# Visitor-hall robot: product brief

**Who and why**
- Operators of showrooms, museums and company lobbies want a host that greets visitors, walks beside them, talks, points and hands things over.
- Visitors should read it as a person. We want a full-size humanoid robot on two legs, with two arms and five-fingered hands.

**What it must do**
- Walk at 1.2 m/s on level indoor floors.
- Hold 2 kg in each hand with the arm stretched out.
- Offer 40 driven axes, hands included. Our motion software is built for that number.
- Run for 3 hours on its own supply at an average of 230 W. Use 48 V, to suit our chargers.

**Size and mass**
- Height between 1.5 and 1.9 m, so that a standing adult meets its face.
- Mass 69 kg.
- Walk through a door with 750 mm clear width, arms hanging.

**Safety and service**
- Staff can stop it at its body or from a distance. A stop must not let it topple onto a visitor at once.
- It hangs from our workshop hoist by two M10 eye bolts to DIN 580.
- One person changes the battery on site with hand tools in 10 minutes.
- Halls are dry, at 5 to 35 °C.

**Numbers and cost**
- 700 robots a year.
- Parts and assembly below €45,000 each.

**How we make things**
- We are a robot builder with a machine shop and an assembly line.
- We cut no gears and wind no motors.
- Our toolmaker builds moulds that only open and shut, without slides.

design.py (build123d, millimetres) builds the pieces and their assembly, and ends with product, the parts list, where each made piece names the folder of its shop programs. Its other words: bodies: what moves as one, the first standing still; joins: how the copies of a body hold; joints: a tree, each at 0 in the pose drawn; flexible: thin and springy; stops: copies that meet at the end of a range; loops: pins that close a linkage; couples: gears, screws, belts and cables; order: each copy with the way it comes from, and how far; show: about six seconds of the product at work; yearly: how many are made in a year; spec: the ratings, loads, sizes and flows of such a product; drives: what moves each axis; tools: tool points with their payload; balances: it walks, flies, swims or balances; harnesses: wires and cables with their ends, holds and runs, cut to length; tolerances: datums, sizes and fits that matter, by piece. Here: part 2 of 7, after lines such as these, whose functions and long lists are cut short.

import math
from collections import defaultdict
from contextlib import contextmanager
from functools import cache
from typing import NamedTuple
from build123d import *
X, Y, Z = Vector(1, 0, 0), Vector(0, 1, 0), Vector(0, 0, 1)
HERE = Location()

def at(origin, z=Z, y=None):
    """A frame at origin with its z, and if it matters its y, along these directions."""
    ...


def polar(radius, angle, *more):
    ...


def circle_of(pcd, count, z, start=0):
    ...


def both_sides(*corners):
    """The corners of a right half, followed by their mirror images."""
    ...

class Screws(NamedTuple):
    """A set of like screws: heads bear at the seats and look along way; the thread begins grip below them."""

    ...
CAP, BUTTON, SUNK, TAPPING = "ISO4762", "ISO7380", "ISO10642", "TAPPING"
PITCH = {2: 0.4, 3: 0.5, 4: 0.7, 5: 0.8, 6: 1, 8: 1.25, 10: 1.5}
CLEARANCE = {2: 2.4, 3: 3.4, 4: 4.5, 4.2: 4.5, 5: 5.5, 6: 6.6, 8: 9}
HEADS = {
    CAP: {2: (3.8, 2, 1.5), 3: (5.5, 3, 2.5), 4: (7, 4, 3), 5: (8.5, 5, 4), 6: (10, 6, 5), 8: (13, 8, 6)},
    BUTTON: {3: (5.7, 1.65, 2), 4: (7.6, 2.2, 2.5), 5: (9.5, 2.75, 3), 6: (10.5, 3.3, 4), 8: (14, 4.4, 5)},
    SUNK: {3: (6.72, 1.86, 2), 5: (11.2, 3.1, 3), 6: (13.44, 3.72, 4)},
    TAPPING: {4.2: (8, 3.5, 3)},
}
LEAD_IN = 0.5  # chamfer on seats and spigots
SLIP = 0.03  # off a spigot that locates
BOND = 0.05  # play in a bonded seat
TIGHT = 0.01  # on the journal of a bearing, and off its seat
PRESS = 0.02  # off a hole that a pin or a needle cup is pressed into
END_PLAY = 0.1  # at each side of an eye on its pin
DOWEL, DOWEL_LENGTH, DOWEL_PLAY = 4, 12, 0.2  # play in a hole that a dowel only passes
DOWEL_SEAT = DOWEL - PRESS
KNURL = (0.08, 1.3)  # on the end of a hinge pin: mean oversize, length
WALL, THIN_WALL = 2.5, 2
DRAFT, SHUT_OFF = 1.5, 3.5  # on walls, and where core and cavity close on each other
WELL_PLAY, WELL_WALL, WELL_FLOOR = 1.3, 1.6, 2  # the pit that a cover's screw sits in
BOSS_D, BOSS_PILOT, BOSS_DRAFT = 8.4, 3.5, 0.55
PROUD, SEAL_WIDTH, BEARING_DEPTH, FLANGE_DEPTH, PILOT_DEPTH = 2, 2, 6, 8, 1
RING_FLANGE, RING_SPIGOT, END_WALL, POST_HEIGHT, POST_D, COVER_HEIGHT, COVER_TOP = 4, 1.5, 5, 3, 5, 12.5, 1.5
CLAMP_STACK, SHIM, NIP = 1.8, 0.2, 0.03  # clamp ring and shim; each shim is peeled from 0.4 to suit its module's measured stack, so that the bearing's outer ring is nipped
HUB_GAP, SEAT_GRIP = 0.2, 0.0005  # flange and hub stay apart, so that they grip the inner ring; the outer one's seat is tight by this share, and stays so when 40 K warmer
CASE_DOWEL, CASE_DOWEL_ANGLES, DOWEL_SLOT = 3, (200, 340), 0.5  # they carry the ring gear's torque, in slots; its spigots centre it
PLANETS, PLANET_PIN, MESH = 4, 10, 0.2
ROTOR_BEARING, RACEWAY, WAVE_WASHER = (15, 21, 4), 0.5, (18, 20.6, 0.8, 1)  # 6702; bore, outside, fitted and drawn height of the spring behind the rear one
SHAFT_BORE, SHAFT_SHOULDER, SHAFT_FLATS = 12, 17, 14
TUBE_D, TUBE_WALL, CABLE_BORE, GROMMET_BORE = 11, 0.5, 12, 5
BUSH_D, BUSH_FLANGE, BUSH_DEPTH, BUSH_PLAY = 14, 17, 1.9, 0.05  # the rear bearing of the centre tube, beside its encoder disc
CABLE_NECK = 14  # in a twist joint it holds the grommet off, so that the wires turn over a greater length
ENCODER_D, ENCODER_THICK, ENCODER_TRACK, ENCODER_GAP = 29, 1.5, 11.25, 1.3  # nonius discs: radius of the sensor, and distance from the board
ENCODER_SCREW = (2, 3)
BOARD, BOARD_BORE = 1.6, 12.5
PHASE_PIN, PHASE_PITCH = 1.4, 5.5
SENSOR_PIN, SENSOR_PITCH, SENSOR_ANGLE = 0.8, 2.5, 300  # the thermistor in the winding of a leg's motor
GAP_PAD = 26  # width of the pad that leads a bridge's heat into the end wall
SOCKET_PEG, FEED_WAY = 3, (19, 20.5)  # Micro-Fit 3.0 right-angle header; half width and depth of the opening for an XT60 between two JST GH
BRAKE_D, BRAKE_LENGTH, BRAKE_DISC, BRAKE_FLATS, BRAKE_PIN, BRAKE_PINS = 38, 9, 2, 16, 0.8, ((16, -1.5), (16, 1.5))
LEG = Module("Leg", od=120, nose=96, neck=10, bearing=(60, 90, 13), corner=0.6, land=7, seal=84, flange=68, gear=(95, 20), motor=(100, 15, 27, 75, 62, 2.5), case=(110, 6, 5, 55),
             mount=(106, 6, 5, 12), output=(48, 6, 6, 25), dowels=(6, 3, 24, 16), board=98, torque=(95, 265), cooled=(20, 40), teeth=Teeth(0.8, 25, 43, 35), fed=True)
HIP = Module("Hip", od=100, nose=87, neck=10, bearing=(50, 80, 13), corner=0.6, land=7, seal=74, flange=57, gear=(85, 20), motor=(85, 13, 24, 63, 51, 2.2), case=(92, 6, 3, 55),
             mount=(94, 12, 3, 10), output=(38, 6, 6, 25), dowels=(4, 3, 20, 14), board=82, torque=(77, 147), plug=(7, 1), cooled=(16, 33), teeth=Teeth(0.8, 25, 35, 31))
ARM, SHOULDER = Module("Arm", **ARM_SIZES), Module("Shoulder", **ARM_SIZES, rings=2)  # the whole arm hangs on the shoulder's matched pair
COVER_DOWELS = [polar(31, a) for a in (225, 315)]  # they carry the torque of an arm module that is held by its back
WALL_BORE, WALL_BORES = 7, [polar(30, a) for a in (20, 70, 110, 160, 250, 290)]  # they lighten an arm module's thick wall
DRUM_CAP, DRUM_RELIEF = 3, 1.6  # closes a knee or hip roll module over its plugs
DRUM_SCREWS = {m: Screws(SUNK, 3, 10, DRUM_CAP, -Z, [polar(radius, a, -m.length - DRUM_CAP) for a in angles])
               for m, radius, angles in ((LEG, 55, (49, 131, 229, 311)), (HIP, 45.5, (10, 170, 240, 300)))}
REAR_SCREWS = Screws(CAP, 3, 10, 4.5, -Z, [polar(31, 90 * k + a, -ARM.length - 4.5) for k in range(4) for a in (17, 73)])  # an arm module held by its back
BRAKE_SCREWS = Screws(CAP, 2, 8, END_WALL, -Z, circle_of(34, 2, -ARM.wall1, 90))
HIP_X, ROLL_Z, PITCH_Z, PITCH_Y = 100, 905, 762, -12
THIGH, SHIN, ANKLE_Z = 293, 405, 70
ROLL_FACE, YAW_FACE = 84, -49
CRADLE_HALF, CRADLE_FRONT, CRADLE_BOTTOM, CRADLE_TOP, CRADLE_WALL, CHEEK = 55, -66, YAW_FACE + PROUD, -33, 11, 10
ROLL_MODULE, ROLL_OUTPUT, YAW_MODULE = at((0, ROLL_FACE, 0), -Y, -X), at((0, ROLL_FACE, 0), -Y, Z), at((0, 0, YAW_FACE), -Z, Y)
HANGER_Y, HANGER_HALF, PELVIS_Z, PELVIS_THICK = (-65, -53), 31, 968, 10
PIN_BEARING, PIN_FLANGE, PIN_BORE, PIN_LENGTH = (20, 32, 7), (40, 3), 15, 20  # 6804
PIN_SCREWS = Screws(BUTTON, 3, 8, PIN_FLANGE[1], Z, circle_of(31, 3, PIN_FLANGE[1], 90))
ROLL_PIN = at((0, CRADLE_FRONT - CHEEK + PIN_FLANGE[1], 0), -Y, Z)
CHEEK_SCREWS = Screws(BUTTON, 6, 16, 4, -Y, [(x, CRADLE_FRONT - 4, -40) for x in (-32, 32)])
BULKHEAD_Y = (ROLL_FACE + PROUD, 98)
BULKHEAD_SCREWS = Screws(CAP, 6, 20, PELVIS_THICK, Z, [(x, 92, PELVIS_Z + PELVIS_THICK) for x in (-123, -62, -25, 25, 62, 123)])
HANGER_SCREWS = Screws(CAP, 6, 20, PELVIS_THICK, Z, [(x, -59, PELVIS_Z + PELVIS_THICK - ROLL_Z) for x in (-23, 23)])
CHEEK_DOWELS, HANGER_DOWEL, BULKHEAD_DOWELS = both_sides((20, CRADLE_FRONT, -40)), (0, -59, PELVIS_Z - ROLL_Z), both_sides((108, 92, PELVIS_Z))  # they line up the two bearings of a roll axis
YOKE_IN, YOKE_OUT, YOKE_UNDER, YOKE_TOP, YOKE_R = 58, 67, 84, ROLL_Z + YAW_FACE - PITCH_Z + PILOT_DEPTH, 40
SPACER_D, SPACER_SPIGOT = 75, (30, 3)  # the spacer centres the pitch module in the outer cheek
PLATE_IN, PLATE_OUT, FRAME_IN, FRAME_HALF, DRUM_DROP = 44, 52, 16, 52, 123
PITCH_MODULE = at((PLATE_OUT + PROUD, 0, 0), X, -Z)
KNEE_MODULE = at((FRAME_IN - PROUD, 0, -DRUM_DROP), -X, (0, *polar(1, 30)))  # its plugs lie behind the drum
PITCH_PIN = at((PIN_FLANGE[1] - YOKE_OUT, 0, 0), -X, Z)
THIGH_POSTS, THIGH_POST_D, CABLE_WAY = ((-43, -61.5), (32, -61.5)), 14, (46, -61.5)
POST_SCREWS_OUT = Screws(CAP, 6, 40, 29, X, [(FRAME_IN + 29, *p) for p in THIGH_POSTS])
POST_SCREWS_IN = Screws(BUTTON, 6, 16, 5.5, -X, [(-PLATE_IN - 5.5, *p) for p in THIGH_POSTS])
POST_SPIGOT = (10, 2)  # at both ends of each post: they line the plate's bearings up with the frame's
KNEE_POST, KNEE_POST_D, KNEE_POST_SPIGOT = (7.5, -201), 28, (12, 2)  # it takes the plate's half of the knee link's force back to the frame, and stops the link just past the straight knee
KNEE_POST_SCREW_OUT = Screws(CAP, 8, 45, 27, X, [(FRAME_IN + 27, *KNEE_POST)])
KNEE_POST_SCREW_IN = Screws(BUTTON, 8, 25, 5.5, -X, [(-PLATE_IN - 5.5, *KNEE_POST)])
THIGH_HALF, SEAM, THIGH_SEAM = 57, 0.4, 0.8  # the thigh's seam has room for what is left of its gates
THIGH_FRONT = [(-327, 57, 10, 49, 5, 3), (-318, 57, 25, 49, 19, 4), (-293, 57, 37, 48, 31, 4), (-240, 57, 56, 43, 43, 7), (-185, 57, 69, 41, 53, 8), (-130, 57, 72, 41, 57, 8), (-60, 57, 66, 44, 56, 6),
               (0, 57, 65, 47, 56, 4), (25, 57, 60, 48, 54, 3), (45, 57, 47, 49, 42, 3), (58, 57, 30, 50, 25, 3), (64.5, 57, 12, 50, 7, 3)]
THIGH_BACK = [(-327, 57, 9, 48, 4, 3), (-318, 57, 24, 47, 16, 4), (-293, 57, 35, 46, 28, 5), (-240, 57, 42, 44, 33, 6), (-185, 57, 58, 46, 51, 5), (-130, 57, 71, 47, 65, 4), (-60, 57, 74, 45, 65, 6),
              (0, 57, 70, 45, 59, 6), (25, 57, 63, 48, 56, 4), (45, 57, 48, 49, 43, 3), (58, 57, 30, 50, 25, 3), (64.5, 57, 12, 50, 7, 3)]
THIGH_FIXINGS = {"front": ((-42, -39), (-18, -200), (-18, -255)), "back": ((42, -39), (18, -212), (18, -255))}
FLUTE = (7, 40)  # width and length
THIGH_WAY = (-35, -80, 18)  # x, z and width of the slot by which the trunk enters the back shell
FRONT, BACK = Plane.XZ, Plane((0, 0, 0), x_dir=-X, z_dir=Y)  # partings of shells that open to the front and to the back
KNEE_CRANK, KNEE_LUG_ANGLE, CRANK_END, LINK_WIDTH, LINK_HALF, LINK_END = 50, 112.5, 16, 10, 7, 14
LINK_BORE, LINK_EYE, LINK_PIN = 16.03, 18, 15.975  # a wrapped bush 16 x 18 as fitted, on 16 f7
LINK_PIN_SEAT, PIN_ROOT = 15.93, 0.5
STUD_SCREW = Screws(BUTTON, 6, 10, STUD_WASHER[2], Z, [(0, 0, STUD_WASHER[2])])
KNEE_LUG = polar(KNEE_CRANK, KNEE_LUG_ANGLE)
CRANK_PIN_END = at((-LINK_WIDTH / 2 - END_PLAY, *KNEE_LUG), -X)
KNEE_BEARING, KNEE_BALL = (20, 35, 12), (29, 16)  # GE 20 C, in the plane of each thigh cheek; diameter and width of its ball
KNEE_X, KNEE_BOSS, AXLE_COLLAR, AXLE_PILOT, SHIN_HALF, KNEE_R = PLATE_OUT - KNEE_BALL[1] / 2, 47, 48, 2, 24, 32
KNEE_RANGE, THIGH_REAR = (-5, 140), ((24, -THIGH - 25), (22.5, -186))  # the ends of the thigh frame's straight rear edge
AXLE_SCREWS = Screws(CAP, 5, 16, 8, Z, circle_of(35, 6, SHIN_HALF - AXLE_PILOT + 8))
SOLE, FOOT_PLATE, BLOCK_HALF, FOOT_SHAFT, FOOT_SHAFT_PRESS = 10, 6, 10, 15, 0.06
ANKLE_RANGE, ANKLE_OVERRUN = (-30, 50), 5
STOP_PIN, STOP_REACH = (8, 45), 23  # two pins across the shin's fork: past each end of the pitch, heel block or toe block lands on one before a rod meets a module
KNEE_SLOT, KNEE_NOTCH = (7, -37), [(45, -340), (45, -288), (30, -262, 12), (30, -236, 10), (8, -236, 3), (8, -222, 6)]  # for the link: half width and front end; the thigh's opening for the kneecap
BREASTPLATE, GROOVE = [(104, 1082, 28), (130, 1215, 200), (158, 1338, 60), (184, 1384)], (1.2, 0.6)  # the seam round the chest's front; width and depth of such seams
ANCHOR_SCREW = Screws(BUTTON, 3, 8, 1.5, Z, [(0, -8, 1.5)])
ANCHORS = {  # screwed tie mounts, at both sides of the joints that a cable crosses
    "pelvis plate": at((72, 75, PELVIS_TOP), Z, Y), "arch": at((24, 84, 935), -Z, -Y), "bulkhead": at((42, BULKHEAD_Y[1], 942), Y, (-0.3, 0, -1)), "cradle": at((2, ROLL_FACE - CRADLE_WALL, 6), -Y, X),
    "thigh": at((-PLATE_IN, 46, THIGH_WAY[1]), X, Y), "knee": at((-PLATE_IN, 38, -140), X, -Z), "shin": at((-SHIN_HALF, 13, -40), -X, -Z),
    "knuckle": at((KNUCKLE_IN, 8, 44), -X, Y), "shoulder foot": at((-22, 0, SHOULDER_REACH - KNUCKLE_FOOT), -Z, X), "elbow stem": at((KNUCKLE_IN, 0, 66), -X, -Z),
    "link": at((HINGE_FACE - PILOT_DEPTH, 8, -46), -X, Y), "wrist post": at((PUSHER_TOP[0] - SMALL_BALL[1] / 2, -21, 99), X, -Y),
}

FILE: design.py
# Materials and finishes
AL6061, AL7075, ALLOY_STEEL, STAINLESS, SHELL = "aluminium 6061-T6", "aluminium 7075-T6", "alloy steel 42CrMo4", "stainless steel 304", "PC-ABS"
PEARL, GRAPHITE, DARK, SMOKED = "#e4e2e0 plastic", "#4a4a4d plastic", "#262628 plastic", "#121216 plastic"
SILVER, BRIGHT, BLACK, BLACKENED = "anodised aluminium", "aluminium", "black anodised", "blackened steel"


# ---------------------------------------------------------------- sketches and features


def outline(*corners):
    """A polygon of corners (u, v) or (u, v, radius)."""
    with BuildSketch() as shape:
        Polygon(*[c[:2] for c in corners], align=None)
        for u, v, radius in (c for c in corners if len(c) > 2):
            fillet(shape.vertices().sort_by_distance((u, v, 0))[0], radius)
    return shape.sketch


def rect(u0, u1, v0, v1, radius=0):
    return outline(*[(u, v, radius) if radius else (u, v) for u, v in ((u0, v0), (u1, v0), (u1, v1), (u0, v1))])


def disc(d, *centres):
    with BuildSketch() as shape:
        with Locations(*centres or [(0, 0)]):
            Circle(d / 2)
    return shape.sketch


def oval(half_u, half_v):
    with BuildSketch() as shape:
        Ellipse(half_u, half_v)
    return shape.sketch


def hull(*circles):
    """A band round circles (u, v, radius), given anticlockwise."""
    ways = []
    for a, b in zip(circles, circles[1:] + circles[:1]):
        ways.append(math.degrees(math.atan2(b[1] - a[1], b[0] - a[0]) - math.acos((a[2] - b[2]) / math.dist(a[:2], b[:2]))))
    on = lambda c, angle: Vector(c[:2]) + Vector(polar(c[2], angle))
    with BuildSketch() as shape:
        with BuildLine():
            for k, c in enumerate(circles):
                ThreePointArc(on(c, ways[k - 1]), on(c, ways[k - 1] + (ways[k] - ways[k - 1]) % 360 / 2), on(c, ways[k]))
                Line(on(c, ways[k]), on(circles[(k + 1) % len(circles)], ways[k]))
        make_face()
    return shape.sketch


def across(axis, place):
    """The sketch plane square to an axis: (y, z) on x, (x, z) on y, (x, y) on z."""
    return {"x": Plane.YZ.offset(place), "y": Plane.XZ.offset(-place), "z": Plane.XY.offset(place)}[axis]


def pad(axis, start, end, sketch, mode=Mode.ADD, taper=0):
    way = {"x": X, "y": Y, "z": Z}[axis] * math.copysign(1, end - start)
    faces = [f if f.normal_at().dot(way) > 0 else -f for f in (across(axis, start) * sketch).faces()]
    extrude(faces, amount=abs(end - start), taper=taper, mode=mode)


def pocket(axis, start, end, sketch, taper=0):
    pad(axis, start, end, sketch, Mode.SUBTRACT, taper)


@cache
def revolved(corners):
    """A solid about z from corners (diameter, z) or (diameter, z, chamfer); a negative chamfer is a radius."""
    points, ring = [], [Vector(c[0] / 2, c[1]) for c in corners]
    for k, corner in enumerate(corners):
        edge, here = corner[2] if len(corner) > 2 else 0, ring[k]
        if edge > 0:
            points += [tuple(here + (near - here).normalized() * edge)[:2] for near in (ring[k - 1], ring[(k + 1) % len(ring)])]
        else:
            points.append((here.X, here.Y, -edge) if edge else (here.X, here.Y))
    with BuildPart() as solid:
        revolve(Plane.XZ * outline(*points), Axis.Z)
    return solid.part.solid()


def turned(*corners, places=(HERE,), mode=Mode.ADD):
    add([revolved(corners).moved(place) for place in places], mode=mode)


def ring(outer, inner, z0, z1, edge=0, **how):
    turned((inner, z0), (outer, z0, edge), (outer, z1, edge), (inner, z1), **how)


def bore(d, depth, *places, lead=0):
    """Flat-bottomed holes down the z of each place."""
    mouth = [(d + 2 * lead, 0), (d, -lead)] if lead else [(d, 0)]
    turned((0, 0), *mouth, (d, -depth), (0, -depth), places=places, mode=Mode.SUBTRACT)


def seats(screws, frame=HERE, down=0):
    return [frame * at(Vector(seat) - screws.way * down, screws.way) for seat in screws.seats]


def clear(screws, frame=HERE, sunk=0, play=0.3):
    """Clearance holes, counterbored from sunk above the seats."""
    head, high, _ = HEADS[screws.kind][screws.d]
    hole, room = CLEARANCE[screws.d], math.ceil(head + play)
    if screws.kind == SUNK:
        top = [(0, 0.2), (head + 0.4, 0.2), (hole, (hole - head) / 2)]
    else:
        top = [(0, sunk), (room, sunk), (room, 0), (hole, 0)] if sunk else [(0, 0), (hole, 0)]
    turned(*top, (hole, -screws.grip - 0.2), (0, -screws.grip - 0.2), places=seats(screws, frame), mode=Mode.SUBTRACT)


def tapped(d, depth, *places):
    core, deep = {8: 6.8}.get(d, d - PITCH[d]), depth + 2 * PITCH[d]
    turned((0, 0), (d, 0), (d, -depth), (core, -depth), (core, -deep), (0, -deep - 0.3 * core), places=places, mode=Mode.SUBTRACT)


def dowel_holes(d, depth, *places):
    """Blind holes, reamed a little deeper than their dowels go."""
    core, deep = round(d - 0.2, 1), depth + 1.5
    turned((0, 0), (d, 0), (d, -depth - 0.5), (core, -depth - 0.5), (core, -deep), (0, -deep - 0.3 * core), places=places, mode=Mode.SUBTRACT)


def radial_slots(d, points):
    """For dowels that carry torque between pieces which a spigot centres: each slot takes up the scatter of its dowel's radius."""
    slot = hull((-DOWEL_SLOT, 0, d / 2), (DOWEL_SLOT, 0, d / 2))
    return Sketch() + [Pos(*p[:2]) * Rot(0, 0, math.degrees(math.atan2(p[1], p[0]))) * slot for p in points]


def tap(screws, frame=HERE, through=0):
    """The screws' threads: blind, two pitches past their tips, or through so thick a wall."""
    if through:
        bore(screws.d, through, *seats(screws, frame, screws.grip))
    else:
        tapped(screws.d, screws.length - screws.grip + 2 * PITCH[screws.d], *seats(screws, frame, screws.grip))


def anchor_holes(through, *names, both=False):
    """The threads under screwed tie mounts; both: on either side of x = 0."""
    for seat in (seats(ANCHOR_SCREW, ANCHORS[name])[0] for name in names):
        point = tuple(seat.position)
        tap(ANCHOR_SCREW._replace(way=Plane(seat).z_dir, seats=both_sides(point) if both else [point]), through=through)


def unit_holes(screws, frame=HERE):
    """The tapped holes of a bought unit."""
    tap(screws, frame, through=screws.length - screws.grip + 1)


def unit_threads(screws, frame=HERE):
    ends = zip(seats(screws, frame, screws.grip), seats(screws, frame, screws.length + 1))
    return [{"male": False, "d": screws.d, "pitch": PITCH[screws.d], "from": list(a.position), "to": list(b.position)} for a, b in ends]


def thread(male, d, length, frame=HERE, pitch=None):
    """A thread of a bought part, up the z of the frame."""
    return {"male": male, "d": d, "pitch": pitch or PITCH[d], "from": list(frame.position), "to": list((frame * Pos(0, 0, length)).position)}


def other_hand(part):
    with BuildPart() as twin:
        add(part)
        mirror(about=Plane.YZ, mode=Mode.REPLACE)
    return twin.part


# ---------------------------------------------------------------- sculpted skins
# A skin is a list of rows (station, half width, depth, half width of the crown, depth of the flank, blend).
# Its plane is the parting: x across, y along the stations, z the way in which the mould opens.


def row_at(rows, station):
    """The row at a station, on curves through the given rows that never overshoot them."""
    station = min(max(station, rows[0][0]), rows[-1][0])
    rates = [[(v - u) / (b[0] - a[0]) for u, v in zip(a, b)] for a, b in zip(rows, rows[1:])]
    slopes = [rates[0], *([2 * p * q / (p + q) if p * q > 0 else 0 for p, q in zip(a, b)] for a, b in zip(rates, rates[1:])), rates[-1]]
    k = max(i for i in range(len(rows) - 1) if rows[i][0] <= station)
    h = rows[k + 1][0] - rows[k][0]
    t = (station - rows[k][0]) / h
    return [(1 + 2 * t) * (1 - t) ** 2 * a + t * (1 - t) ** 2 * h * p + t * t * (3 - 2 * t) * b + t * t * (t - 1) * h * q for a, b, p, q in zip(rows[k], rows[k + 1], slopes[k], slopes[k + 1])]


def half_section(rows, station, wall):
    """Flank, facet and crown of one section, a wall inside the skin: lines and blends as points (across, depth)."""
    lean = math.tan(math.radians(DRAFT))
    _, width, depth, crown, flank, blend = row_at(rows, station)
    facet = Vector(depth - flank, width - lean * flank - crown).normalized()
    if wall:
        near = [(row_at(rows, station + wall * math.sin(k * math.pi / 24)), wall * math.cos(k * math.pi / 24)) for k in range(-12, 13)]
        width, depth = (min(r[i] - inset for r, inset in near) for i in (1, 2))
        reach = min(facet.dot(Vector(r[1] - lean * r[4] + r[3], r[4] + r[2])) / 2 - inset for r, inset in near)
        crown = max((reach - facet.Y * depth) / facet.X, 0.1 * width)
        flank = max((reach - facet.X * width) / (facet.Y - facet.X * lean), 0.1 * depth)
        blend -= 0.4 * wall
    foot, low, high, top = Vector(width, 0), Vector(width - lean * flank, flank), Vector(crown, depth), Vector(0, depth)
    leg = lambda a, b, share: a + (b - a).normalized() * ((share * (b - a).length) ** -4 + blend**-4) ** -0.25
    a, b, c, d = leg(low, foot, 0.9), leg(low, high, 0.47), leg(high, low, 0.47), leg(high, top, 0.93)
    right = [[(p.X, p.Y) for p in run] for run in ((foot, a), (a, low, b), (b, c), (c, high, d))]
    return [*right, [(d.X, d.Y), (-d.X, d.Y)], *[[(-u, v) for u, v in run[::-1]] for run in right[::-1]]]


def sections(rows, plane, wall=0, shut=(False, False), count=16, behind=None, lean=DRAFT):
    """Sections to loft: the skin, or with a wall the room inside it, which runs out of the ends that aren't shut. Both ends lean in for draft."""
    first, last = rows[0][0], rows[-1][0]
    start, end = (first + (wall if shut[0] else -1), last - (wall if shut[1] else -1)) if wall else (first, last)
    fine = [start + (end - start) * k / 400 for k in range(401)]
    shape, run = [(s, *row_at(rows, s)[1:3]) for s in fine], [0]
    for a, b in zip(shape, shape[1:]):
        run.append(run[-1] + math.dist(a, b))
    faces = []
    for k in range(count):
        station = fine[min(range(401), key=lambda i: abs(run[i] - run[-1] * k / (count - 1)))]
        tilt = math.tan(math.radians(lean)) * (first + last - 2 * station) / (last - first)
        runs = half_section(rows, station, wall)
        runs += [[(-u, -v) for u, v in r] for r in half_section(behind, station, wall)] if behind else [[runs[-1][-1], runs[0][0]]]
        runs = [[plane.from_local_coords((u, station + tilt * v, v)) for u, v in r] for r in runs]
        faces.append(Face(Wire([Edge.make_line(*r) if len(r) == 2 else Edge.make_bezier(*r) for r in runs])))
    return faces


def cone(d, height, places, mode):
    """A pin or boss that widens with the draft from each place upward."""
    turned((0, 0), (d, 0), (d + 2 * height * math.tan(math.radians(DRAFT)), height), (0, height), places=places, mode=mode)


def wells(screws, frame=HERE, height=60):
    """In a moulding's outside: the pits and holes of its screws."""
    cone(HEADS[screws.kind][screws.d][0] + WELL_PLAY, height, seats(screws, frame), Mode.SUBTRACT)
    clear(screws, frame)


def well_walls(screws, frame=HERE, height=60):
    """In the room inside a moulding: the walls round those pits."""
    cone(HEADS[screws.kind][screws.d][0] + WELL_PLAY + 2 * WELL_WALL, height, seats(screws, frame, screws.grip), Mode.SUBTRACT)


def bosses(screws, height=60):
    """In the room inside a moulding: bosses for tapping screws that come from within."""
    places, lean = seats(screws._replace(way=-screws.way), down=-screws.grip), 2 * height * math.tan(math.radians(BOSS_DRAFT))
    turned((BOSS_PILOT, 0), (BOSS_D, 0), (BOSS_D + lean, height), (BOSS_PILOT - lean, height), places=places, mode=Mode.SUBTRACT)


def trough(corners):
    """The line of a seam that is open at the top, from the corners of its right half."""
    inner = [(x - GROOVE[0], z + GROOVE[0] * (z == corners[0][1]), *rest) for x, z, *rest in corners]
    return outline(*both_sides(*corners)) - outline(*both_sides(*inner))


def groove(line, start, floor):
    """What a seam takes out of a skin that looks to the front: all of its line that lies outside the floor."""
    with BuildPart() as seam:
        pad("y", start, -150, line)
        add(floor, mode=Mode.SUBTRACT)
    return seam.part


def moulding(forms):
    """A moulded piece: its outside less the room that the core forms."""
    with BuildPart() as piece:
        add(forms[0])
        add(forms[1], mode=Mode.SUBTRACT)
    return piece.part


# ---------------------------------------------------------------- standard parts


def hexagon(flats):
    return outline(*[polar(flats / math.sqrt(3), 60 * k) for k in range(6)])


def make_screw(kind, d, length):
    head, high, key = HEADS[kind][d]
    with BuildPart() as screw:
        if kind == SUNK:
            turned((0, 0), (head, 0), (d, -high), (d, -length), (0, -length))
            pocket("z", 0, -0.6 * high, hexagon(key))
        else:
            crown = [(head, high, 0.08 * d)] if kind == CAP else [(0.5 * head, high), (0.85 * head, 0.55 * high), (head, 0.15 * high)]
            turned((0, high), *crown, (head, 0), (d, 0), (d, -length), (0, -length))
            pocket("z", high, 0.4 * high, hexagon(key))
    return screw.part


def make_pin(d, length):
    with BuildPart() as pin:
        ring(d, 0, 0, length, 0.1 * min(d, 5))
    return pin.part


def make_knurled_pin(d, length):
    with BuildPart() as pin:
        turned((0, 0), (d, 0, 0.2), (d, length - KNURL[1]), (d + KNURL[0], length - KNURL[1]), (d + KNURL[0], length, 0.1), (0, length))
    return pin.part


def make_ring(inner, outer, width):
    with BuildPart() as part:
        ring(outer, inner, 0, width)
    return part.part


def make_race(size, outer, raceway=0, corner=0):
    # One ring of a bearing (bore, outside, width); the rolling elements go with the outer one, and run so deep in the inner one
    inner, outside, width = size
    split, back = inner + 0.36 * (outside - inner) + 0.1 * outer, outside if outer else inner
    track = [(split, width / 4), (split - 2 * raceway, width / 4), (split - 2 * raceway, 3 * width / 4), (split, 3 * width / 4)] * bool(raceway)
    with BuildPart() as race:
        turned((back, 0, corner), (split, 0), *[(d, z + math.copysign(0.02 * outer, width / 2 - z)) for d, z in track], (split, width), (back, width, corner))
    return race.part


def make_hexagon_nut(flats, d, height):
    with BuildPart() as nut:
        pad("z", 0, height, hexagon(flats) - disc(d))
    return nut.part


# ---------------------------------------------------------------- joint modules


def make_gear_housing(m):
    seat, seal, back = round(m.bearing[1] * (1 - SEAT_GRIP), 2), m.seal - TIGHT, RING_FLANGE - m.gear1
    with BuildPart() as housing:
        turned((seal, -PROUD, 0.3), (m.nose - SLIP, -PROUD, LEAD_IN), (m.nose - SLIP, -m.neck), (m.od, -m.neck, LEAD_IN), (m.od, back, 0.3), (m.gear_d, back, LEAD_IN), (m.gear_d, -m.gear0 + 0.3),
               (seat, -m.gear0 + 0.3, 0.3), (seat, -BEARING_DEPTH, -m.corner), (m.lip, -BEARING_DEPTH), (m.lip, -PROUD - SEAL_WIDTH), (seal, -PROUD - SEAL_WIDTH))
        tap(m.mount)
        tap(m.case)
        dowel_holes(CASE_DOWEL - PRESS, RING_FLANGE, *[at((*p, back), -Z) for p in m.case_dowels])
    return housing.part


def make_motor_housing(m):
    stator, room, seat = m.stator_d + BOND, m.stator_d - m.rim, ROTOR_BEARING[1] + SLIP  # the rear bearing slides in its seat
    floor, spigot = -m.wall0 - ROTOR_BEARING[2], m.board_d + 1 - SLIP  # the spigot centres the cover and its bush
    with BuildPart() as housing:
        turned((stator, -m.gear1, 0.3), (m.od, -m.gear1, 0.3), (m.od, -m.cover0, 0.3), (spigot, -m.cover0), (spigot, -m.wall1), (ROTOR_BEARING[1] - 2, -m.wall1), (ROTOR_BEARING[1] - 2, floor),
               (seat, floor), (seat, -m.wall0, 0.3), (room, -m.wall0), (room, -m.stack1), (stator, -m.stack1))
        pad("z", -m.wall1, -m.board0, disc(POST_D, *[p[:2] for p in m.posts.seats]))
        tap(m.posts)
        pocket("z", -m.gear1, -m.gear1 - RING_FLANGE - 0.5, radial_slots(CASE_DOWEL, m.case_dowels))
        clear(m.case)
        pocket("z", -m.wall0, -m.wall1, disc(PHASE_PIN + 1.8, *m.phases))
        if m.brake:
            clear(BRAKE_SCREWS)
            pocket("z", -m.gear1, -m.wall0, disc(WALL_BORE, *WALL_BORES))
            dowel_holes(CASE_DOWEL - PRESS, DOWEL_LENGTH / 2, *[at((*p, -m.cover0), -Z) for p in COVER_DOWELS])
            pocket("z", -m.wall0, -m.wall1, disc(BRAKE_PIN + 1, *BRAKE_PINS))
        else:
            pocket("z", -m.wall0, -m.wall1, disc(SENSOR_PIN + 1, *m.sensor))
    return housing.part


def plug_ways(m, start, end):
    """The room for a module's plugs and their latches."""
    for angle, half, deep in [(a, 1.5 * m.columns + 3, 14.5) for a in m.sockets] + [(90, *FEED_WAY)] * m.fed:
        pocket("z", start, end, Rot(0, 0, angle) * rect((m.board_d + 1) / 2 - deep, m.od, -half, half, 4.5))


def make_rear_cover(m):
    room = m.board_d + 1
    with BuildPart() as cover:
        turned((room, -m.cover0, 0.3), (m.od, -m.cover0, 0.3), (m.od, -m.length, 0.6), (BUSH_D, -m.length, 0.3), (BUSH_D, COVER_TOP - m.length), (room, COVER_TOP - m.length))
        plug_ways(m, -m.cover0, -m.length)
        clear(m.case, sunk=9)
        if m is ARM:
            tap(REAR_SCREWS)
            pocket("z", -m.cover0, -m.cover0 - DOWEL_LENGTH / 2 - 0.5, radial_slots(CASE_DOWEL, COVER_DOWELS))
        if m in DRUM_SCREWS:
            tap(DRUM_SCREWS[m])
    return cover.part


def make_drum_cap():
    with BuildPart() as cap:
        pad("z", -LEG.length, -LEG.length - DRUM_CAP, disc(LEG.od - 1))
        pocket("z", -LEG.length, -LEG.length - DRUM_RELIEF, disc(LEG.board_d + 3) + rect(-FEED_WAY[0], FEED_WAY[0], 0, LEG.od))
        clear(DRUM_SCREWS[LEG])
    return cap.part


def make_hip_cap():
    with BuildPart() as cap:
        ring(HIP.od, BUSH_FLANGE + 1, -HIP.length, -HIP.length - DRUM_CAP)
        plug_ways(HIP, -HIP.length, -HIP.length - DRUM_RELIEF)
        clear(DRUM_SCREWS[HIP])
    return cap.part


def make_clamp_ring(m, stock=0):
    with BuildPart() as clamp:
        ring(m.gear_d - 0.3, m.lip, NIP - m.gear0 - SHIM + stock, -m.gear0 - CLAMP_STACK - stock)
    return clamp.part


def make_bearing_shim(m):
    return make_ring(m.lip, m.gear_d - 0.3, SHIM)


def make_gap_pad(m):
    """As squeezed between the end wall and the board, under the bridge."""
    with BuildPart() as piece:
        pad("z", -m.wall1, -m.board0, rect(-GAP_PAD / 2, GAP_PAD / 2, -m.cooled[1], -m.cooled[0]))
    return piece.part


def make_rotor_encoder():
    """Its tracks lie on z = 0 and look at the board; its hub is bonded on against the rotor's rear bearing."""
    hub = POST_HEIGHT - ENCODER_GAP + END_WALL + WAVE_WASHER[2] - ROTOR_BEARING[2]
    with BuildPart() as encoder:
        turned((ROTOR_BEARING[0], 0), (ENCODER_D, 0), (ENCODER_D, ENCODER_THICK), (SHAFT_SHOULDER, ENCODER_THICK), (SHAFT_SHOULDER, hub), (ROTOR_BEARING[0], hub))
    return encoder.part


def encoder_screw_at():
    return at((0, -TUBE_D / 2, -2 * ENCODER_THICK), -Y)


def make_output_encoder():
    """A set screw holds its hub on the centre tube, so that it comes off before the board."""
    d, length = ENCODER_SCREW
    with BuildPart() as encoder:
        turned((TUBE_D + BOND, 0), (ENCODER_D, 0), (ENCODER_D, -ENCODER_THICK), (TUBE_D + 2 * length, -ENCODER_THICK), (TUBE_D + 2 * length, -3 * ENCODER_THICK), (TUBE_D + BOND, -3 * ENCODER_THICK))
        bore(d, length + 1, encoder_screw_at() * Pos(0, 0, length))
    return encoder.part


def make_set_screw(d, length):
    with BuildPart() as screw:
        turned((0, 0), (d, 0, 0.2 * d), (d, length), (0, length))
        pocket("z", length, length / 2, hexagon(0.45 * d))
    return screw.part


def make_tube_bush():
    """Carries the centre tube's rear end, and shuts it."""
    seat, hole = BUSH_D - SLIP, TUBE_D + BUSH_PLAY
    with BuildPart() as bush:
        turned((hole, BUSH_DEPTH, 0.3), (seat, BUSH_DEPTH, 0.3), (seat, 0), (BUSH_FLANGE, 0), (BUSH_FLANGE, -COVER_TOP, 0.3), (0, -COVER_TOP), (0, -0.5), (hole, -0.5))
    return bush.part


def make_cable_neck():
    """The same bearing in a twist joint, drawn out to carry the grommet."""
    seat, hole = BUSH_D - SLIP, TUBE_D + BUSH_PLAY
    with BuildPart() as neck:
        turned((hole, BUSH_DEPTH, 0.3), (seat, BUSH_DEPTH, 0.3), (seat, 0), (BUSH_FLANGE, 0), (BUSH_FLANGE, -COVER_TOP, 0.3), (BUSH_D, -COVER_TOP), (BUSH_D, -CABLE_NECK),
               (CABLE_BORE, -CABLE_NECK, 0.3), (CABLE_BORE, -COVER_TOP), (hole, -COVER_TOP))
    return neck.part


def make_cable_grommet():
    with BuildPart() as piece:
        turned((GROMMET_BORE, 3), (CABLE_BORE + BOND, 3), (CABLE_BORE + BOND, 0), (BUSH_D, 0), (BUSH_D, -1.5, -1), (GROMMET_BORE, -1.5, -1.4))
    return piece.part


def make_output_flange(m):
    with BuildPart() as flange:
        turned((TUBE_D - 2 * TUBE_WALL, 0, 1), (m.flange - SLIP, 0, 0.3), (m.flange - SLIP, -BEARING_DEPTH), (m.bearing[0] + TIGHT, -BEARING_DEPTH), (m.bearing[0] + TIGHT, -FLANGE_DEPTH, 0.3),
               (TUBE_D + BOND, -FLANGE_DEPTH, 0.3), (TUBE_D + BOND, -PROUD), (TUBE_D - 2 * TUBE_WALL, -PROUD))
        clear(m.output_screws())
        bore(m.dowel + DOWEL_PLAY, FLANGE_DEPTH, *map(Pos, m.dowels))
    return flange.part


def make_rotor_shaft(m):
    """The front bearing is pressed on; what goes on its tail in the closed module slides on and is bonded."""
    journal, tail, drum, front = ROTOR_BEARING[0] + TIGHT, ROTOR_BEARING[0] - SLIP, m.rotor_bore - BOND, ROTOR_BEARING[2] - m.coil0
    with BuildPart() as shaft:
        turned((SHAFT_BORE, front + m.shaft_nose), (journal, front + m.shaft_nose, 0.3), (journal, -m.coil0), (SHAFT_SHOULDER, -m.coil0), (SHAFT_SHOULDER, 3 - m.stack0), (drum + 3, 3 - m.stack0),
               (drum + 3, 2 - m.stack0), (drum, 2 - m.stack0), (drum, -m.stack1, LEAD_IN), (SHAFT_SHOULDER, -m.stack1), (SHAFT_SHOULDER, -m.shoulder, 0.3), (tail, -m.shoulder),
               (tail, -m.wall1 - 2, 0.3), (SHAFT_BORE, -m.wall1 - 2))
        pocket("z", front + m.shaft_nose, front + 1, disc(2 * journal) - hexagon(SHAFT_FLATS))  # six flats drive the reducer
        if m in (LEG, HIP):  # holes lighten the hub
            pocket("z", 3 - m.stack0, -m.stack1, disc((m.rotor_bore - SHAFT_SHOULDER) // 2 - 8, *[p[:2] for p in circle_of((m.rotor_bore + SHAFT_SHOULDER) / 2, 6, 0)]))
        for side in (1, -1) * m.brake:
            pocket("z", -m.shoulder, BRAKE_LENGTH - 1 - m.wall0, rect(side * BRAKE_FLATS / 2, side * BRAKE_FLATS, -8, 8))
    return shaft.part


def make_centre_tube(m):
    with BuildPart() as tube:
        ring(TUBE_D, TUBE_D - 2 * TUBE_WALL, -PROUD, -m.length)
    return tube.part


def make_driver_board(m, upright=False):
    """Its parts look to the back of the module, so its x is the module's -x."""
    with BuildPart() as board:
        ring(m.board_d, BOARD_BORE, 0, BOARD)
        pocket("z", 0, BOARD, disc(2.2, *[p[:2] for p in m.posts.seats]))
        pocket("z", 0, BOARD, disc(PHASE_PIN + 0.2, *m.phases))
        for angle in () if upright else m.sockets:
            pocket("z", 0, BOARD, Rot(0, 0, angle - 90) * disc(SOCKET_PEG, *([(0, m.peg_radius)] if m.rows > 1 else both_sides((1.5 * m.columns - 3.65, m.peg_radius)))))
        if m.brake:
            pocket("z", 0, BOARD, disc(BRAKE_PIN + 0.2, *[(-x, y) for x, y in BRAKE_PINS]))
        else:
            pocket("z", 0, BOARD, disc(SENSOR_PIN + 0.2, *[(-x, y) for x, y in m.sensor]))
    return board.part


def make_stator(m):
    outer, inner = m.stator_d - 2 * m.rim, m.gap_d + 2.6
    with BuildPart() as stator:
        turned((inner, -m.coil0, 1), (outer, -m.coil0, 1), (outer, -m.stack0), (m.stator_d, -m.stack0), (m.stator_d, -m.stack1), (outer, -m.stack1), (outer, -m.coil1, 1), (inner, -m.coil1, 1),
               (inner, -m.stack1), (m.gap_d, -m.stack1), (m.gap_d, -m.stack0), (inner, -m.stack0))
        pad("z", -m.coil1, -m.board0 - BOARD - 1, disc(PHASE_PIN, *m.phases))  # the phases end in pins that are soldered into the driver
        if m.sensor:
            pad("z", -m.coil1, -m.board0 - BOARD - 1, disc(SENSOR_PIN, *m.sensor))
    return stator.part

def make_rotor(m):
    with BuildPart() as rotor:
        ring(m.gap_d - 1.2, m.rotor_bore, 2 - m.stack0, -m.stack1 - 2)
    return rotor.part


def make_reducer_ring(m):
    """Fixed ring gear or circular spline: its nose bears on the clamp ring, and its back wall carries the rotor's front bearing, which is bonded in."""
    room, seat, floor, nose = m.gear_d - 4, ROTOR_BEARING[1] + SLIP, ROTOR_BEARING[2] - m.coil0, -m.gear0 - CLAMP_STACK
    with BuildPart() as gear:
        turned((room, nose), (m.gear_d - SLIP, nose), (m.gear_d - SLIP, RING_FLANGE - m.gear1), (m.od, RING_FLANGE - m.gear1), (m.od, -m.gear1), (m.stator_d, -m.gear1),
               (m.stator_d, -m.gear1 - RING_SPIGOT), (m.stator_d - 4, -m.gear1 - RING_SPIGOT), (m.stator_d - 4, -m.gear1), (seat + 4, -m.gear1), (seat + 4, -m.coil0), (seat, -m.coil0), (seat, floor),
               (seat - 2, floor), (seat - 2, floor + 1), (room, floor + 1))
        if m.teeth:
            ring(room, m.teeth.fixed * m.teeth.module, floor + 1, -m.step)
        clear(m.case)
        pocket("z", -m.gear1, RING_FLANGE - m.gear1, radial_slots(CASE_DOWEL, m.case_dowels))
    return gear.part


def make_planet_carrier(m):
    t = m.teeth
    circle = (t.sun + t.large) * t.module
    centres = [p[:2] for p in circle_of(circle, PLANETS, 0, 45)]
    with BuildPart() as carrier:
        pad("z", -m.teeth1, -m.step, disc(t.large * t.module - MESH, *centres))
        pad("z", -m.step, -m.teeth0, disc(t.small * t.module - MESH, *centres))
        ring(circle + PLANET_PIN + 4, circle - PLANET_PIN - 4, -m.teeth0, 1 - m.teeth0)
        pocket("z", -m.teeth1, 1 - m.teeth0, disc(PLANET_PIN, *centres))
    return carrier.part


def make_reducer_output(m):
    rim, front = m.gear_d - 4 - MESH, -FLANGE_DEPTH - HUB_GAP
    teeth, web, floor, end = (m.teeth.output * m.teeth.module, -m.gear0 - 0.3, 1.2 - m.teeth0, MESH - m.step) if m.teeth else (rim - 1.2, 1.5 - m.teeth0, 0.5 - m.teeth0, -m.teeth1)
    with BuildPart() as gear:
        turned((SHAFT_BORE, front), (m.bearing[0], front), (m.bearing[0], -m.gear0), (m.hub, -m.gear0), (m.hub, web), (m.lip - 1, web), (m.lip - 1, floor), (SHAFT_BORE, floor))
        turned((m.lip - 6, 1.5 - m.teeth0), (rim, 1.5 - m.teeth0), (rim, end), (teeth, end), (teeth, 0.3 - m.teeth0), (m.lip - 6, 0.3 - m.teeth0))
        if m.teeth:
            pocket("z", front, floor, disc(m.output[0] - 2 * m.output[2]))
        unit_holes(m.output_screws())
        pocket("z", 0, -m.dowel_depth - 1, radial_slots(m.dowel, m.dowels))
    return gear.part


def make_reducer_input(m):
    """Sun or wave generator, with a hexagon socket for the rotor shaft."""
    with BuildPart() as sun:
        ring(m.teeth.sun * m.teeth.module if m.teeth else m.gear_d - 5.6, SHAFT_BORE, -m.teeth0, -m.teeth1)
        pocket("z", -m.teeth1, ROTOR_BEARING[2] - m.coil0 + m.shaft_nose, disc(ROTOR_BEARING[0]) & hexagon(SHAFT_FLATS))
    return sun.part


def make_brake_body():
    front = BRAKE_LENGTH - ARM.wall0
    with BuildPart() as brake:
        turned((22, front), (BRAKE_D, front), (BRAKE_D, -ARM.wall0), (22, -ARM.wall0), (22, front - 1.2 - BRAKE_DISC), (BRAKE_D - 3, front - 1.2 - BRAKE_DISC), (BRAKE_D - 3, front - 1), (22, front - 1))
        pad("z", -ARM.wall0, -ARM.board0 - BOARD - 1, disc(BRAKE_PIN, *BRAKE_PINS))
        unit_holes(BRAKE_SCREWS)
    return brake.part


def make_brake_disc():
    with BuildPart() as lining:
        pad("z", 0, BRAKE_DISC, disc(BRAKE_D - 4) - (disc(SHAFT_SHOULDER + SLIP) & rect(-BRAKE_FLATS / 2, BRAKE_FLATS / 2, -9, 9)))
    return lining.part


def module_seat(m, frame, room=0, sunk=8):
    """In a link: the bore for a module's nose, its screws, and so much room behind for its body."""
    shoulder = frame * at((0, 0, -m.neck), -Z)
    if room:
        bore(m.od + 1, room, shoulder * Pos(0, 0, room))
    bore(m.nose, m.neck, shoulder, lead=LEAD_IN)
    clear(m.mount, frame, sunk)


def output_seat(m, frame, thick, extra=0, pilot=True, lead=LEAD_IN):
    """In a link: the pilot, screws, dowels and cable bore on a module's output."""
    if pilot:
        bore(m.flange, PILOT_DEPTH, frame * at((0, 0, -PILOT_DEPTH), -Z))
    screws = m.output_screws(extra)
    clear(screws._replace(grip=screws.seats[0][2]), frame, max(thick - screws.seats[0][2], 0))
    bore(m.dowel - PRESS, thick, *[frame * Pos(x, y, thick) for x, y, _ in m.dowels])
    if m is ARM:
        bore(CABLE_BORE + 4, thick, frame * Pos(0, 0, thick), lead=lead)


# ---------------------------------------------------------------- hips


def make_pelvis_bulkhead():
    with BuildPart() as bulkhead:
        pad("y", *BULKHEAD_Y, outline(*both_sides((46, 935, 12), (46, ROLL_Z - 54, 53), (154, ROLL_Z - 54, 53), (154, 930, 40), (131, 956, 12), (131, PELVIS_Z))))
        for side in (1, -1):
            module_seat(HIP, Pos(side * HIP_X, 0, ROLL_Z) * ROLL_MODULE, room=10)
        tap(BULKHEAD_SCREWS)
        anchor_holes(0, "arch", "bulkhead", both=True)
        dowel_holes(DOWEL, DOWEL_LENGTH / 2, *map(Pos, BULKHEAD_DOWELS))
    return bulkhead.part


def make_hip_cradle():
    back = ROLL_FACE + PILOT_DEPTH
    with BuildPart() as cradle:
        pad("z", CRADLE_BOTTOM, CRADLE_TOP, outline(*both_sides((44, CRADLE_FRONT), (CRADLE_HALF, -25, 60), (CRADLE_HALF, 25, 60), (38, ROLL_FACE - CRADLE_WALL - 12, 20), (38, back))))
        pad("y", ROLL_FACE - CRADLE_WALL, back, disc(76) + rect(-38, 38, CRADLE_BOTTOM, 0))
        module_seat(HIP, YAW_MODULE, room=10)
        output_seat(HIP, ROLL_OUTPUT, CRADLE_WALL)
        tap(CHEEK_SCREWS)
        anchor_holes(CRADLE_WALL + PILOT_DEPTH, "cradle", both=True)
        dowel_holes(DOWEL, DOWEL_LENGTH / 2, *[at(p, -Y) for p in CHEEK_DOWELS])
    return cradle.part


def pin_seat(frame, thick):
    bore(PIN_FLANGE[0] + 1, PIN_FLANGE[1], frame * Pos(0, 0, PIN_FLANGE[1]))
    bore(PIN_BEARING[0], thick, frame, lead=LEAD_IN)
    tap(PIN_SCREWS, frame, through=thick)


def make_cradle_cheek():
    with BuildPart() as cheek:
        pad("y", CRADLE_FRONT - CHEEK, CRADLE_FRONT, outline(*both_sides((50, CRADLE_BOTTOM, 10), (50, -26, 10), (32, -12, 12), (19, 26, 14))))
        pocket("y", CRADLE_FRONT - CHEEK, CRADLE_FRONT - CHEEK + 2.5, rect(-60, 60, CRADLE_BOTTOM, CRADLE_TOP))  # clears the raised thigh
        pin_seat(ROLL_PIN, CHEEK)
        clear(CHEEK_SCREWS, sunk=CHEEK)
        bore(DOWEL_SEAT, CHEEK, *[at(p, Y) for p in CHEEK_DOWELS])
    return cheek.part


def make_hip_hanger():
    top = PELVIS_Z - ROLL_Z
    with BuildPart() as hanger:
        pad("y", *HANGER_Y, outline(*both_sides((22, -22, 21), (22, 28, 12), (HANGER_HALF, 42, 12), (HANGER_HALF, top))))
        for x in (-8, 8):
            pocket("y", *HANGER_Y, hull((x, 30, 3.5), (x, 52, 3.5)))
        bore(PIN_BEARING[1] - TIGHT, PIN_BEARING[2], at((0, HANGER_Y[0], 0), -Y), lead=LEAD_IN)
        pocket("y", *HANGER_Y, disc(PIN_BEARING[1] - 4))
        tap(HANGER_SCREWS)
        dowel_holes(DOWEL, DOWEL_LENGTH / 2, Pos(HANGER_DOWEL))
    return hanger.part


def make_hip_pin():
    """It slides into its bearing, which is seated by then, and is held by retaining compound."""
    d, (flange, thick) = PIN_BEARING[0] - SLIP, PIN_FLANGE
    with BuildPart() as pin:
        turned((PIN_BORE, thick, 1.5), (flange, thick, LEAD_IN), (flange, 0), (d, 0), (d, -PIN_LENGTH, LEAD_IN), (PIN_BORE, -PIN_LENGTH, 1))
        clear(PIN_SCREWS)
    return pin.part


@cache
def make_hip_yoke():
    with BuildPart() as yoke:
        pad("y", -60, 70, outline(*both_sides((YOKE_IN, YOKE_UNDER, 10.5), (YOKE_IN, -YOKE_R), (YOKE_OUT, -YOKE_R), (YOKE_OUT, YOKE_TOP, 16))))
        side = outline((-YOKE_R, -YOKE_R, YOKE_R - 0.5), (YOKE_R, -YOKE_R, YOKE_R - 0.5), (YOKE_R, 12, 30), (54, 55, 40), (54, YOKE_TOP), (-48, YOKE_TOP), (-48, 50, 40), (-YOKE_R, 12, 30))
        pad("x", -YOKE_OUT, YOKE_OUT, side, Mode.INTERSECT)
        pocket("y", -70, -32, rect(-51, 51, YOKE_UNDER - 8, YOKE_TOP - 4, 6.5))  # the raised thigh comes up into this
        output_seat(HIP, Pos(0, -PITCH_Y, ROLL_Z - PITCH_Z) * YAW_MODULE, YOKE_TOP - PILOT_DEPTH - YOKE_UNDER)
        output_seat(LEG, PITCH_MODULE, YOKE_OUT - PLATE_OUT - PROUD, extra=5, pilot=False)
        pin_seat(PITCH_PIN, YOKE_OUT - YOKE_IN)
        bore(SPACER_SPIGOT[0], YOKE_OUT - YOKE_IN, at((YOKE_OUT, 0, 0), X), lead=LEAD_IN)
    return yoke.part


def make_hip_spacer():
    thick, (spigot, high), seat = YOKE_IN - PLATE_OUT - PROUD, SPACER_SPIGOT, LEG.flange - 2 * SLIP
    with BuildPart() as spacer:
        turned((20, 0), (seat, 0), (seat, -PILOT_DEPTH), (SPACER_D, -PILOT_DEPTH, 0.3), (SPACER_D, thick, LEAD_IN), (spigot - SLIP, thick), (spigot - SLIP, thick + high, 1), (20, thick + high, LEAD_IN))
        clear(LEG.output_screws())
        pocket("z", 0, thick, disc(LEG.dowel + DOWEL_PLAY, *[p[:2] for p in LEG.dowels]))
    return spacer.part


# ---------------------------------------------------------------- thighs and knees


def thigh_outline():
    return outline((FRAME_HALF, 30, 10), (28, 59, 30), (-28, 59, 30), (-FRAME_HALF, 30, 10), (-FRAME_HALF, -178, 40), (-25, -262, 60), (-25, -THIGH - 25, 24), (*THIGH_REAR[0], 24), (*THIGH_REAR[1], 20),
                   (FRAME_HALF, -152, 20)) & (disc(LEG.od) + rect(-70, 70, -400, 0))


def knee_end(side):
    """On a thigh plate: the pads under the shells' screws and the seat of the knee bearing."""
    frame = at((0, 0, -THIGH), X * side, Z)
    for half, fixings in THIGH_FIXINGS.items():
        for y, z in fixings:
            pad("x", side * PLATE_OUT, side * thigh_pad(y), disc(8, (y, z)))
        tap(thigh_shell_screws(half, side))
    ring(KNEE_BOSS, 0, KNEE_X - KNEE_BEARING[2] / 2, PLATE_IN, places=[frame])
    bore(KNEE_BEARING[1] - TIGHT, KNEE_BEARING[2], frame * at((0, 0, KNEE_X - KNEE_BEARING[2] / 2), -Z), lead=LEAD_IN)
    bore(KNEE_BEARING[1] - 4, KNEE_BALL[1], frame * Pos(0, 0, PLATE_OUT))


def thigh_pad(y):
    """How far out the inside of a shell's drafted flank lies."""
    return round(THIGH_HALF - WALL - (abs(y) + 4) * math.tan(math.radians(DRAFT)), 2)


def thigh_shell_screws(half, side):
    return Screws(BUTTON, 3, 8, WELL_FLOOR, X * side, [(side * (thigh_pad(y) + WELL_FLOOR), y, z) for y, z in THIGH_FIXINGS[half]])


@cache
def make_thigh_frame():
    with BuildPart() as frame:
        pad("x", FRAME_IN, PLATE_OUT, thigh_outline())
        pocket("x", FRAME_IN, PLATE_IN, rect(-70, 70, -400, KNEE_POST[1] - KNEE_POST_D / 2 - 1))
        module_seat(LEG, PITCH_MODULE, room=30)
        module_seat(LEG, KNEE_MODULE, room=30)
        pocket("x", FRAME_IN - PROUD + LEG.neck, PLATE_OUT, rect(29, 45, -185, -160))  # blunts the wall where the bore runs out
        pocket("x", FRAME_IN, PLATE_OUT, hull((*CABLE_WAY, 7), (CABLE_WAY[0] + 20, CABLE_WAY[1], 7)))
        clear(POST_SCREWS_OUT, sunk=10)
        bore(*POST_SPIGOT, *[at((FRAME_IN, *p), -X) for p in THIGH_POSTS], lead=0.3)
        clear(KNEE_POST_SCREW_OUT, sunk=10)
        bore(*KNEE_POST_SPIGOT, at((FRAME_IN, *KNEE_POST), -X), lead=0.3)
        knee_end(1)
    return frame.part


@cache
def make_thigh_plate():
    with BuildPart() as plate:
        pad("x", -PLATE_OUT, -PLATE_IN, thigh_outline() - hull((-2, -108, 30), (-6, -150, 26)))
        bore(PIN_BEARING[1] - TIGHT, PIN_BEARING[2], at((-PLATE_OUT, 0, 0), -X), lead=LEAD_IN)
        pocket("x", -PLATE_OUT, -PLATE_IN, disc(PIN_BEARING[1] - 4))
        clear(POST_SCREWS_IN, sunk=4)
        bore(*POST_SPIGOT, *[at((-PLATE_IN, *p), X) for p in THIGH_POSTS], lead=0.3)
        clear(KNEE_POST_SCREW_IN, sunk=4)
        bore(*KNEE_POST_SPIGOT, at((-PLATE_IN, *KNEE_POST), X), lead=0.3)
        anchor_holes(PLATE_OUT - PLATE_IN, "thigh", "knee")
        knee_end(-1)
    return plate.part


def make_thigh_post(d=THIGH_POST_D, seat=POST_SPIGOT, screw=POST_SCREWS_OUT, tapped_depth=16):
    length, spigot, high = FRAME_IN + PLATE_IN, seat[0] - TIGHT, seat[1] - 0.2
    with BuildPart() as post:
        turned((0, -high), (spigot, -high, 0.3), (spigot, 0), (d, 0, 0.3), (d, length, 0.3), (spigot, length), (spigot, length + high, 0.3), (0, length + high))
        tapped(screw.d, tapped_depth, Pos(0, 0, length + high), at((0, 0, -high), -Z))
    return post.part


def make_knee_post():
    return make_thigh_post(KNEE_POST_D, KNEE_POST_SPIGOT, KNEE_POST_SCREW_OUT, 24)


def make_knee_axle():
    """A trunnion that is screwed to the shin."""
    journal, foot, shoulder = KNEE_BEARING[0] + TIGHT, SHIN_HALF - AXLE_PILOT, PLATE_OUT - KNEE_BALL[1]
    with BuildPart() as axle:
        turned((0, foot), (AXLE_COLLAR - SLIP, foot, LEAD_IN), (AXLE_COLLAR - SLIP, shoulder - 1, 1), (24, shoulder - 1), (24, shoulder), (journal, shoulder), (journal, PLATE_OUT, 1), (0, PLATE_OUT))
        clear(AXLE_SCREWS, sunk=8)
    return axle.part


def make_knee_race(outer):
    inner, outside, width = KNEE_BEARING
    with BuildPart() as race:
        half = (width if outer else KNEE_BALL[1]) / 2
        ring(outside, inner, -half, half)
        Sphere(KNEE_BALL[0] / 2 + SLIP * outer, mode=Mode.SUBTRACT if outer else Mode.INTERSECT)
    return race.part


@cache
def make_knee_crank(stock=0):
    inner, face, pin = LINK_WIDTH / 2 + END_PLAY, FRAME_IN - PROUD, LINK_PIN + 2 * stock
    with BuildPart() as crank:
        pad("x", inner, face + PILOT_DEPTH, hull((0, 0, LEG.flange / 2 + 2.5), (*KNEE_LUG, CRANK_END)))
        output_seat(LEG, Pos(0, 0, DRUM_DROP) * KNEE_MODULE, face - inner)
        turned((0, 0), (pin, 0), (pin, -2 * inner, 0 if stock else -PIN_ROOT), (pin + 2, -2 * inner), (0, -2 * inner - 1), places=[CRANK_PIN_END])
        tap(STUD_SCREW, CRANK_PIN_END)
    return crank.part


def make_knee_link():
    length, end = THIGH - DRUM_DROP, ((LINK_HALF, -26, 20), (LINK_END, -6, 14), (LINK_END, LINK_END, LINK_END - 0.5))
    with BuildPart() as link:
        pad("x", -LINK_WIDTH / 2, LINK_WIDTH / 2, outline(*both_sides(*[(u, -length - v, r) for u, v, r in reversed(end)], *end)))
        pocket("x", -LINK_WIDTH / 2, LINK_WIDTH / 2, disc(LINK_EYE, (0, 0), (0, -length)))
    return link.part


def make_link_bush():
    with BuildPart() as bush:
        turned((LINK_BORE, 0, PIN_ROOT), (LINK_EYE + BOND, 0), (LINK_EYE + BOND, LINK_WIDTH), (LINK_BORE, LINK_WIDTH, PIN_ROOT))
    return bush.part


@cache
def thigh_shell_forms(half):
    rows, plane = (THIGH_FRONT, FRONT.offset(THIGH_SEAM / 2)) if half == "front" else (THIGH_BACK, BACK.offset(THIGH_SEAM / 2))
    with BuildPart() as outside:
        loft(sections(rows, plane, count=34))
        for x, y, z in both_sides(*thigh_shell_screws(half, 1).seats):  # a flute in the flank seats each screw's head
            out, way, reach = math.copysign(1, x), math.copysign(1, y), FLUTE[0] / 2
            floor = x + out * reach * math.tan(math.radians(BOSS_DRAFT))
            pocket("y", y - way * reach, y + way * FLUTE[1], rect(*sorted((floor, out * (THIGH_HALF + 2))), z - reach, z + reach), taper=-BOSS_DRAFT)
    with BuildPart() as room:
        loft(sections(rows, plane, WALL, (True, True), count=34))
        pad("x", 40, 70, disc(SPACER_D + 3) + disc(LEG.od + 2, (0, -DRUM_DROP)))
        pad("x", -40, -70, disc(PIN_BEARING[0] + 6))
        if half == "front":  # the notch that the kneecap and the link swing through
            pad("y", 0, -90, outline(*both_sides(*KNEE_NOTCH)), taper=DRAFT)
        else:  # the calf folds into the back of the thigh, and the knee's cables pass beside the drum
            pad("y", 0, 90, rect(-53, 53, -350, -123, 8), taper=DRAFT)
            pad("y", 55, 90, hull((THIGH_WAY[0], THIGH_WAY[1] + 4, THIGH_WAY[2] / 2), (THIGH_WAY[0], -140, THIGH_WAY[2] / 2)), taper=DRAFT)
            pad("x", 40, 70, outline((0, -85), (CABLE_WAY[0] + 8, -72, 6), (CABLE_WAY[0] + 8, -53, 6), (0, -51)))
    return outside.part, room.part


@cache
def make_thigh_shell(half):
    with BuildPart() as shell:
        add(moulding(thigh_shell_forms(half)))
        pocket("x", -THIGH_HALF, THIGH_HALF, disc(CLEARANCE[3], *THIGH_FIXINGS[half]))
    return shell.part


# ---------------------------------------------------------------- shins, ankles and feet


def knee_stop(z):
    """A point on the line of the thigh frame's rear edge, seen from the shin with the knee fully bent."""
    (y0, z0), (y1, z1) = THIGH_REAR
    point = Vector(0, y0 + (y1 - y0) * (z - z0) / (z1 - z0) + SLIP, z + THIGH).rotate(Axis.X, -KNEE_RANGE[1])
    return point.Y, point.Z


def ankle_stops():
    """Where the stop pins lie in the shin: on the heel block's top with the foot fully down, and on the toe block's with it fully up."""
    points = [Vector(0, side * STOP_REACH, BLOCK_HALF + STOP_PIN[0] / 2).rotate(Axis.X, side * ANKLE_OVERRUN - end) for side, end in zip((1, -1), ANKLE_RANGE)]
    return [(point.Y, point.Z - SHIN) for point in points]
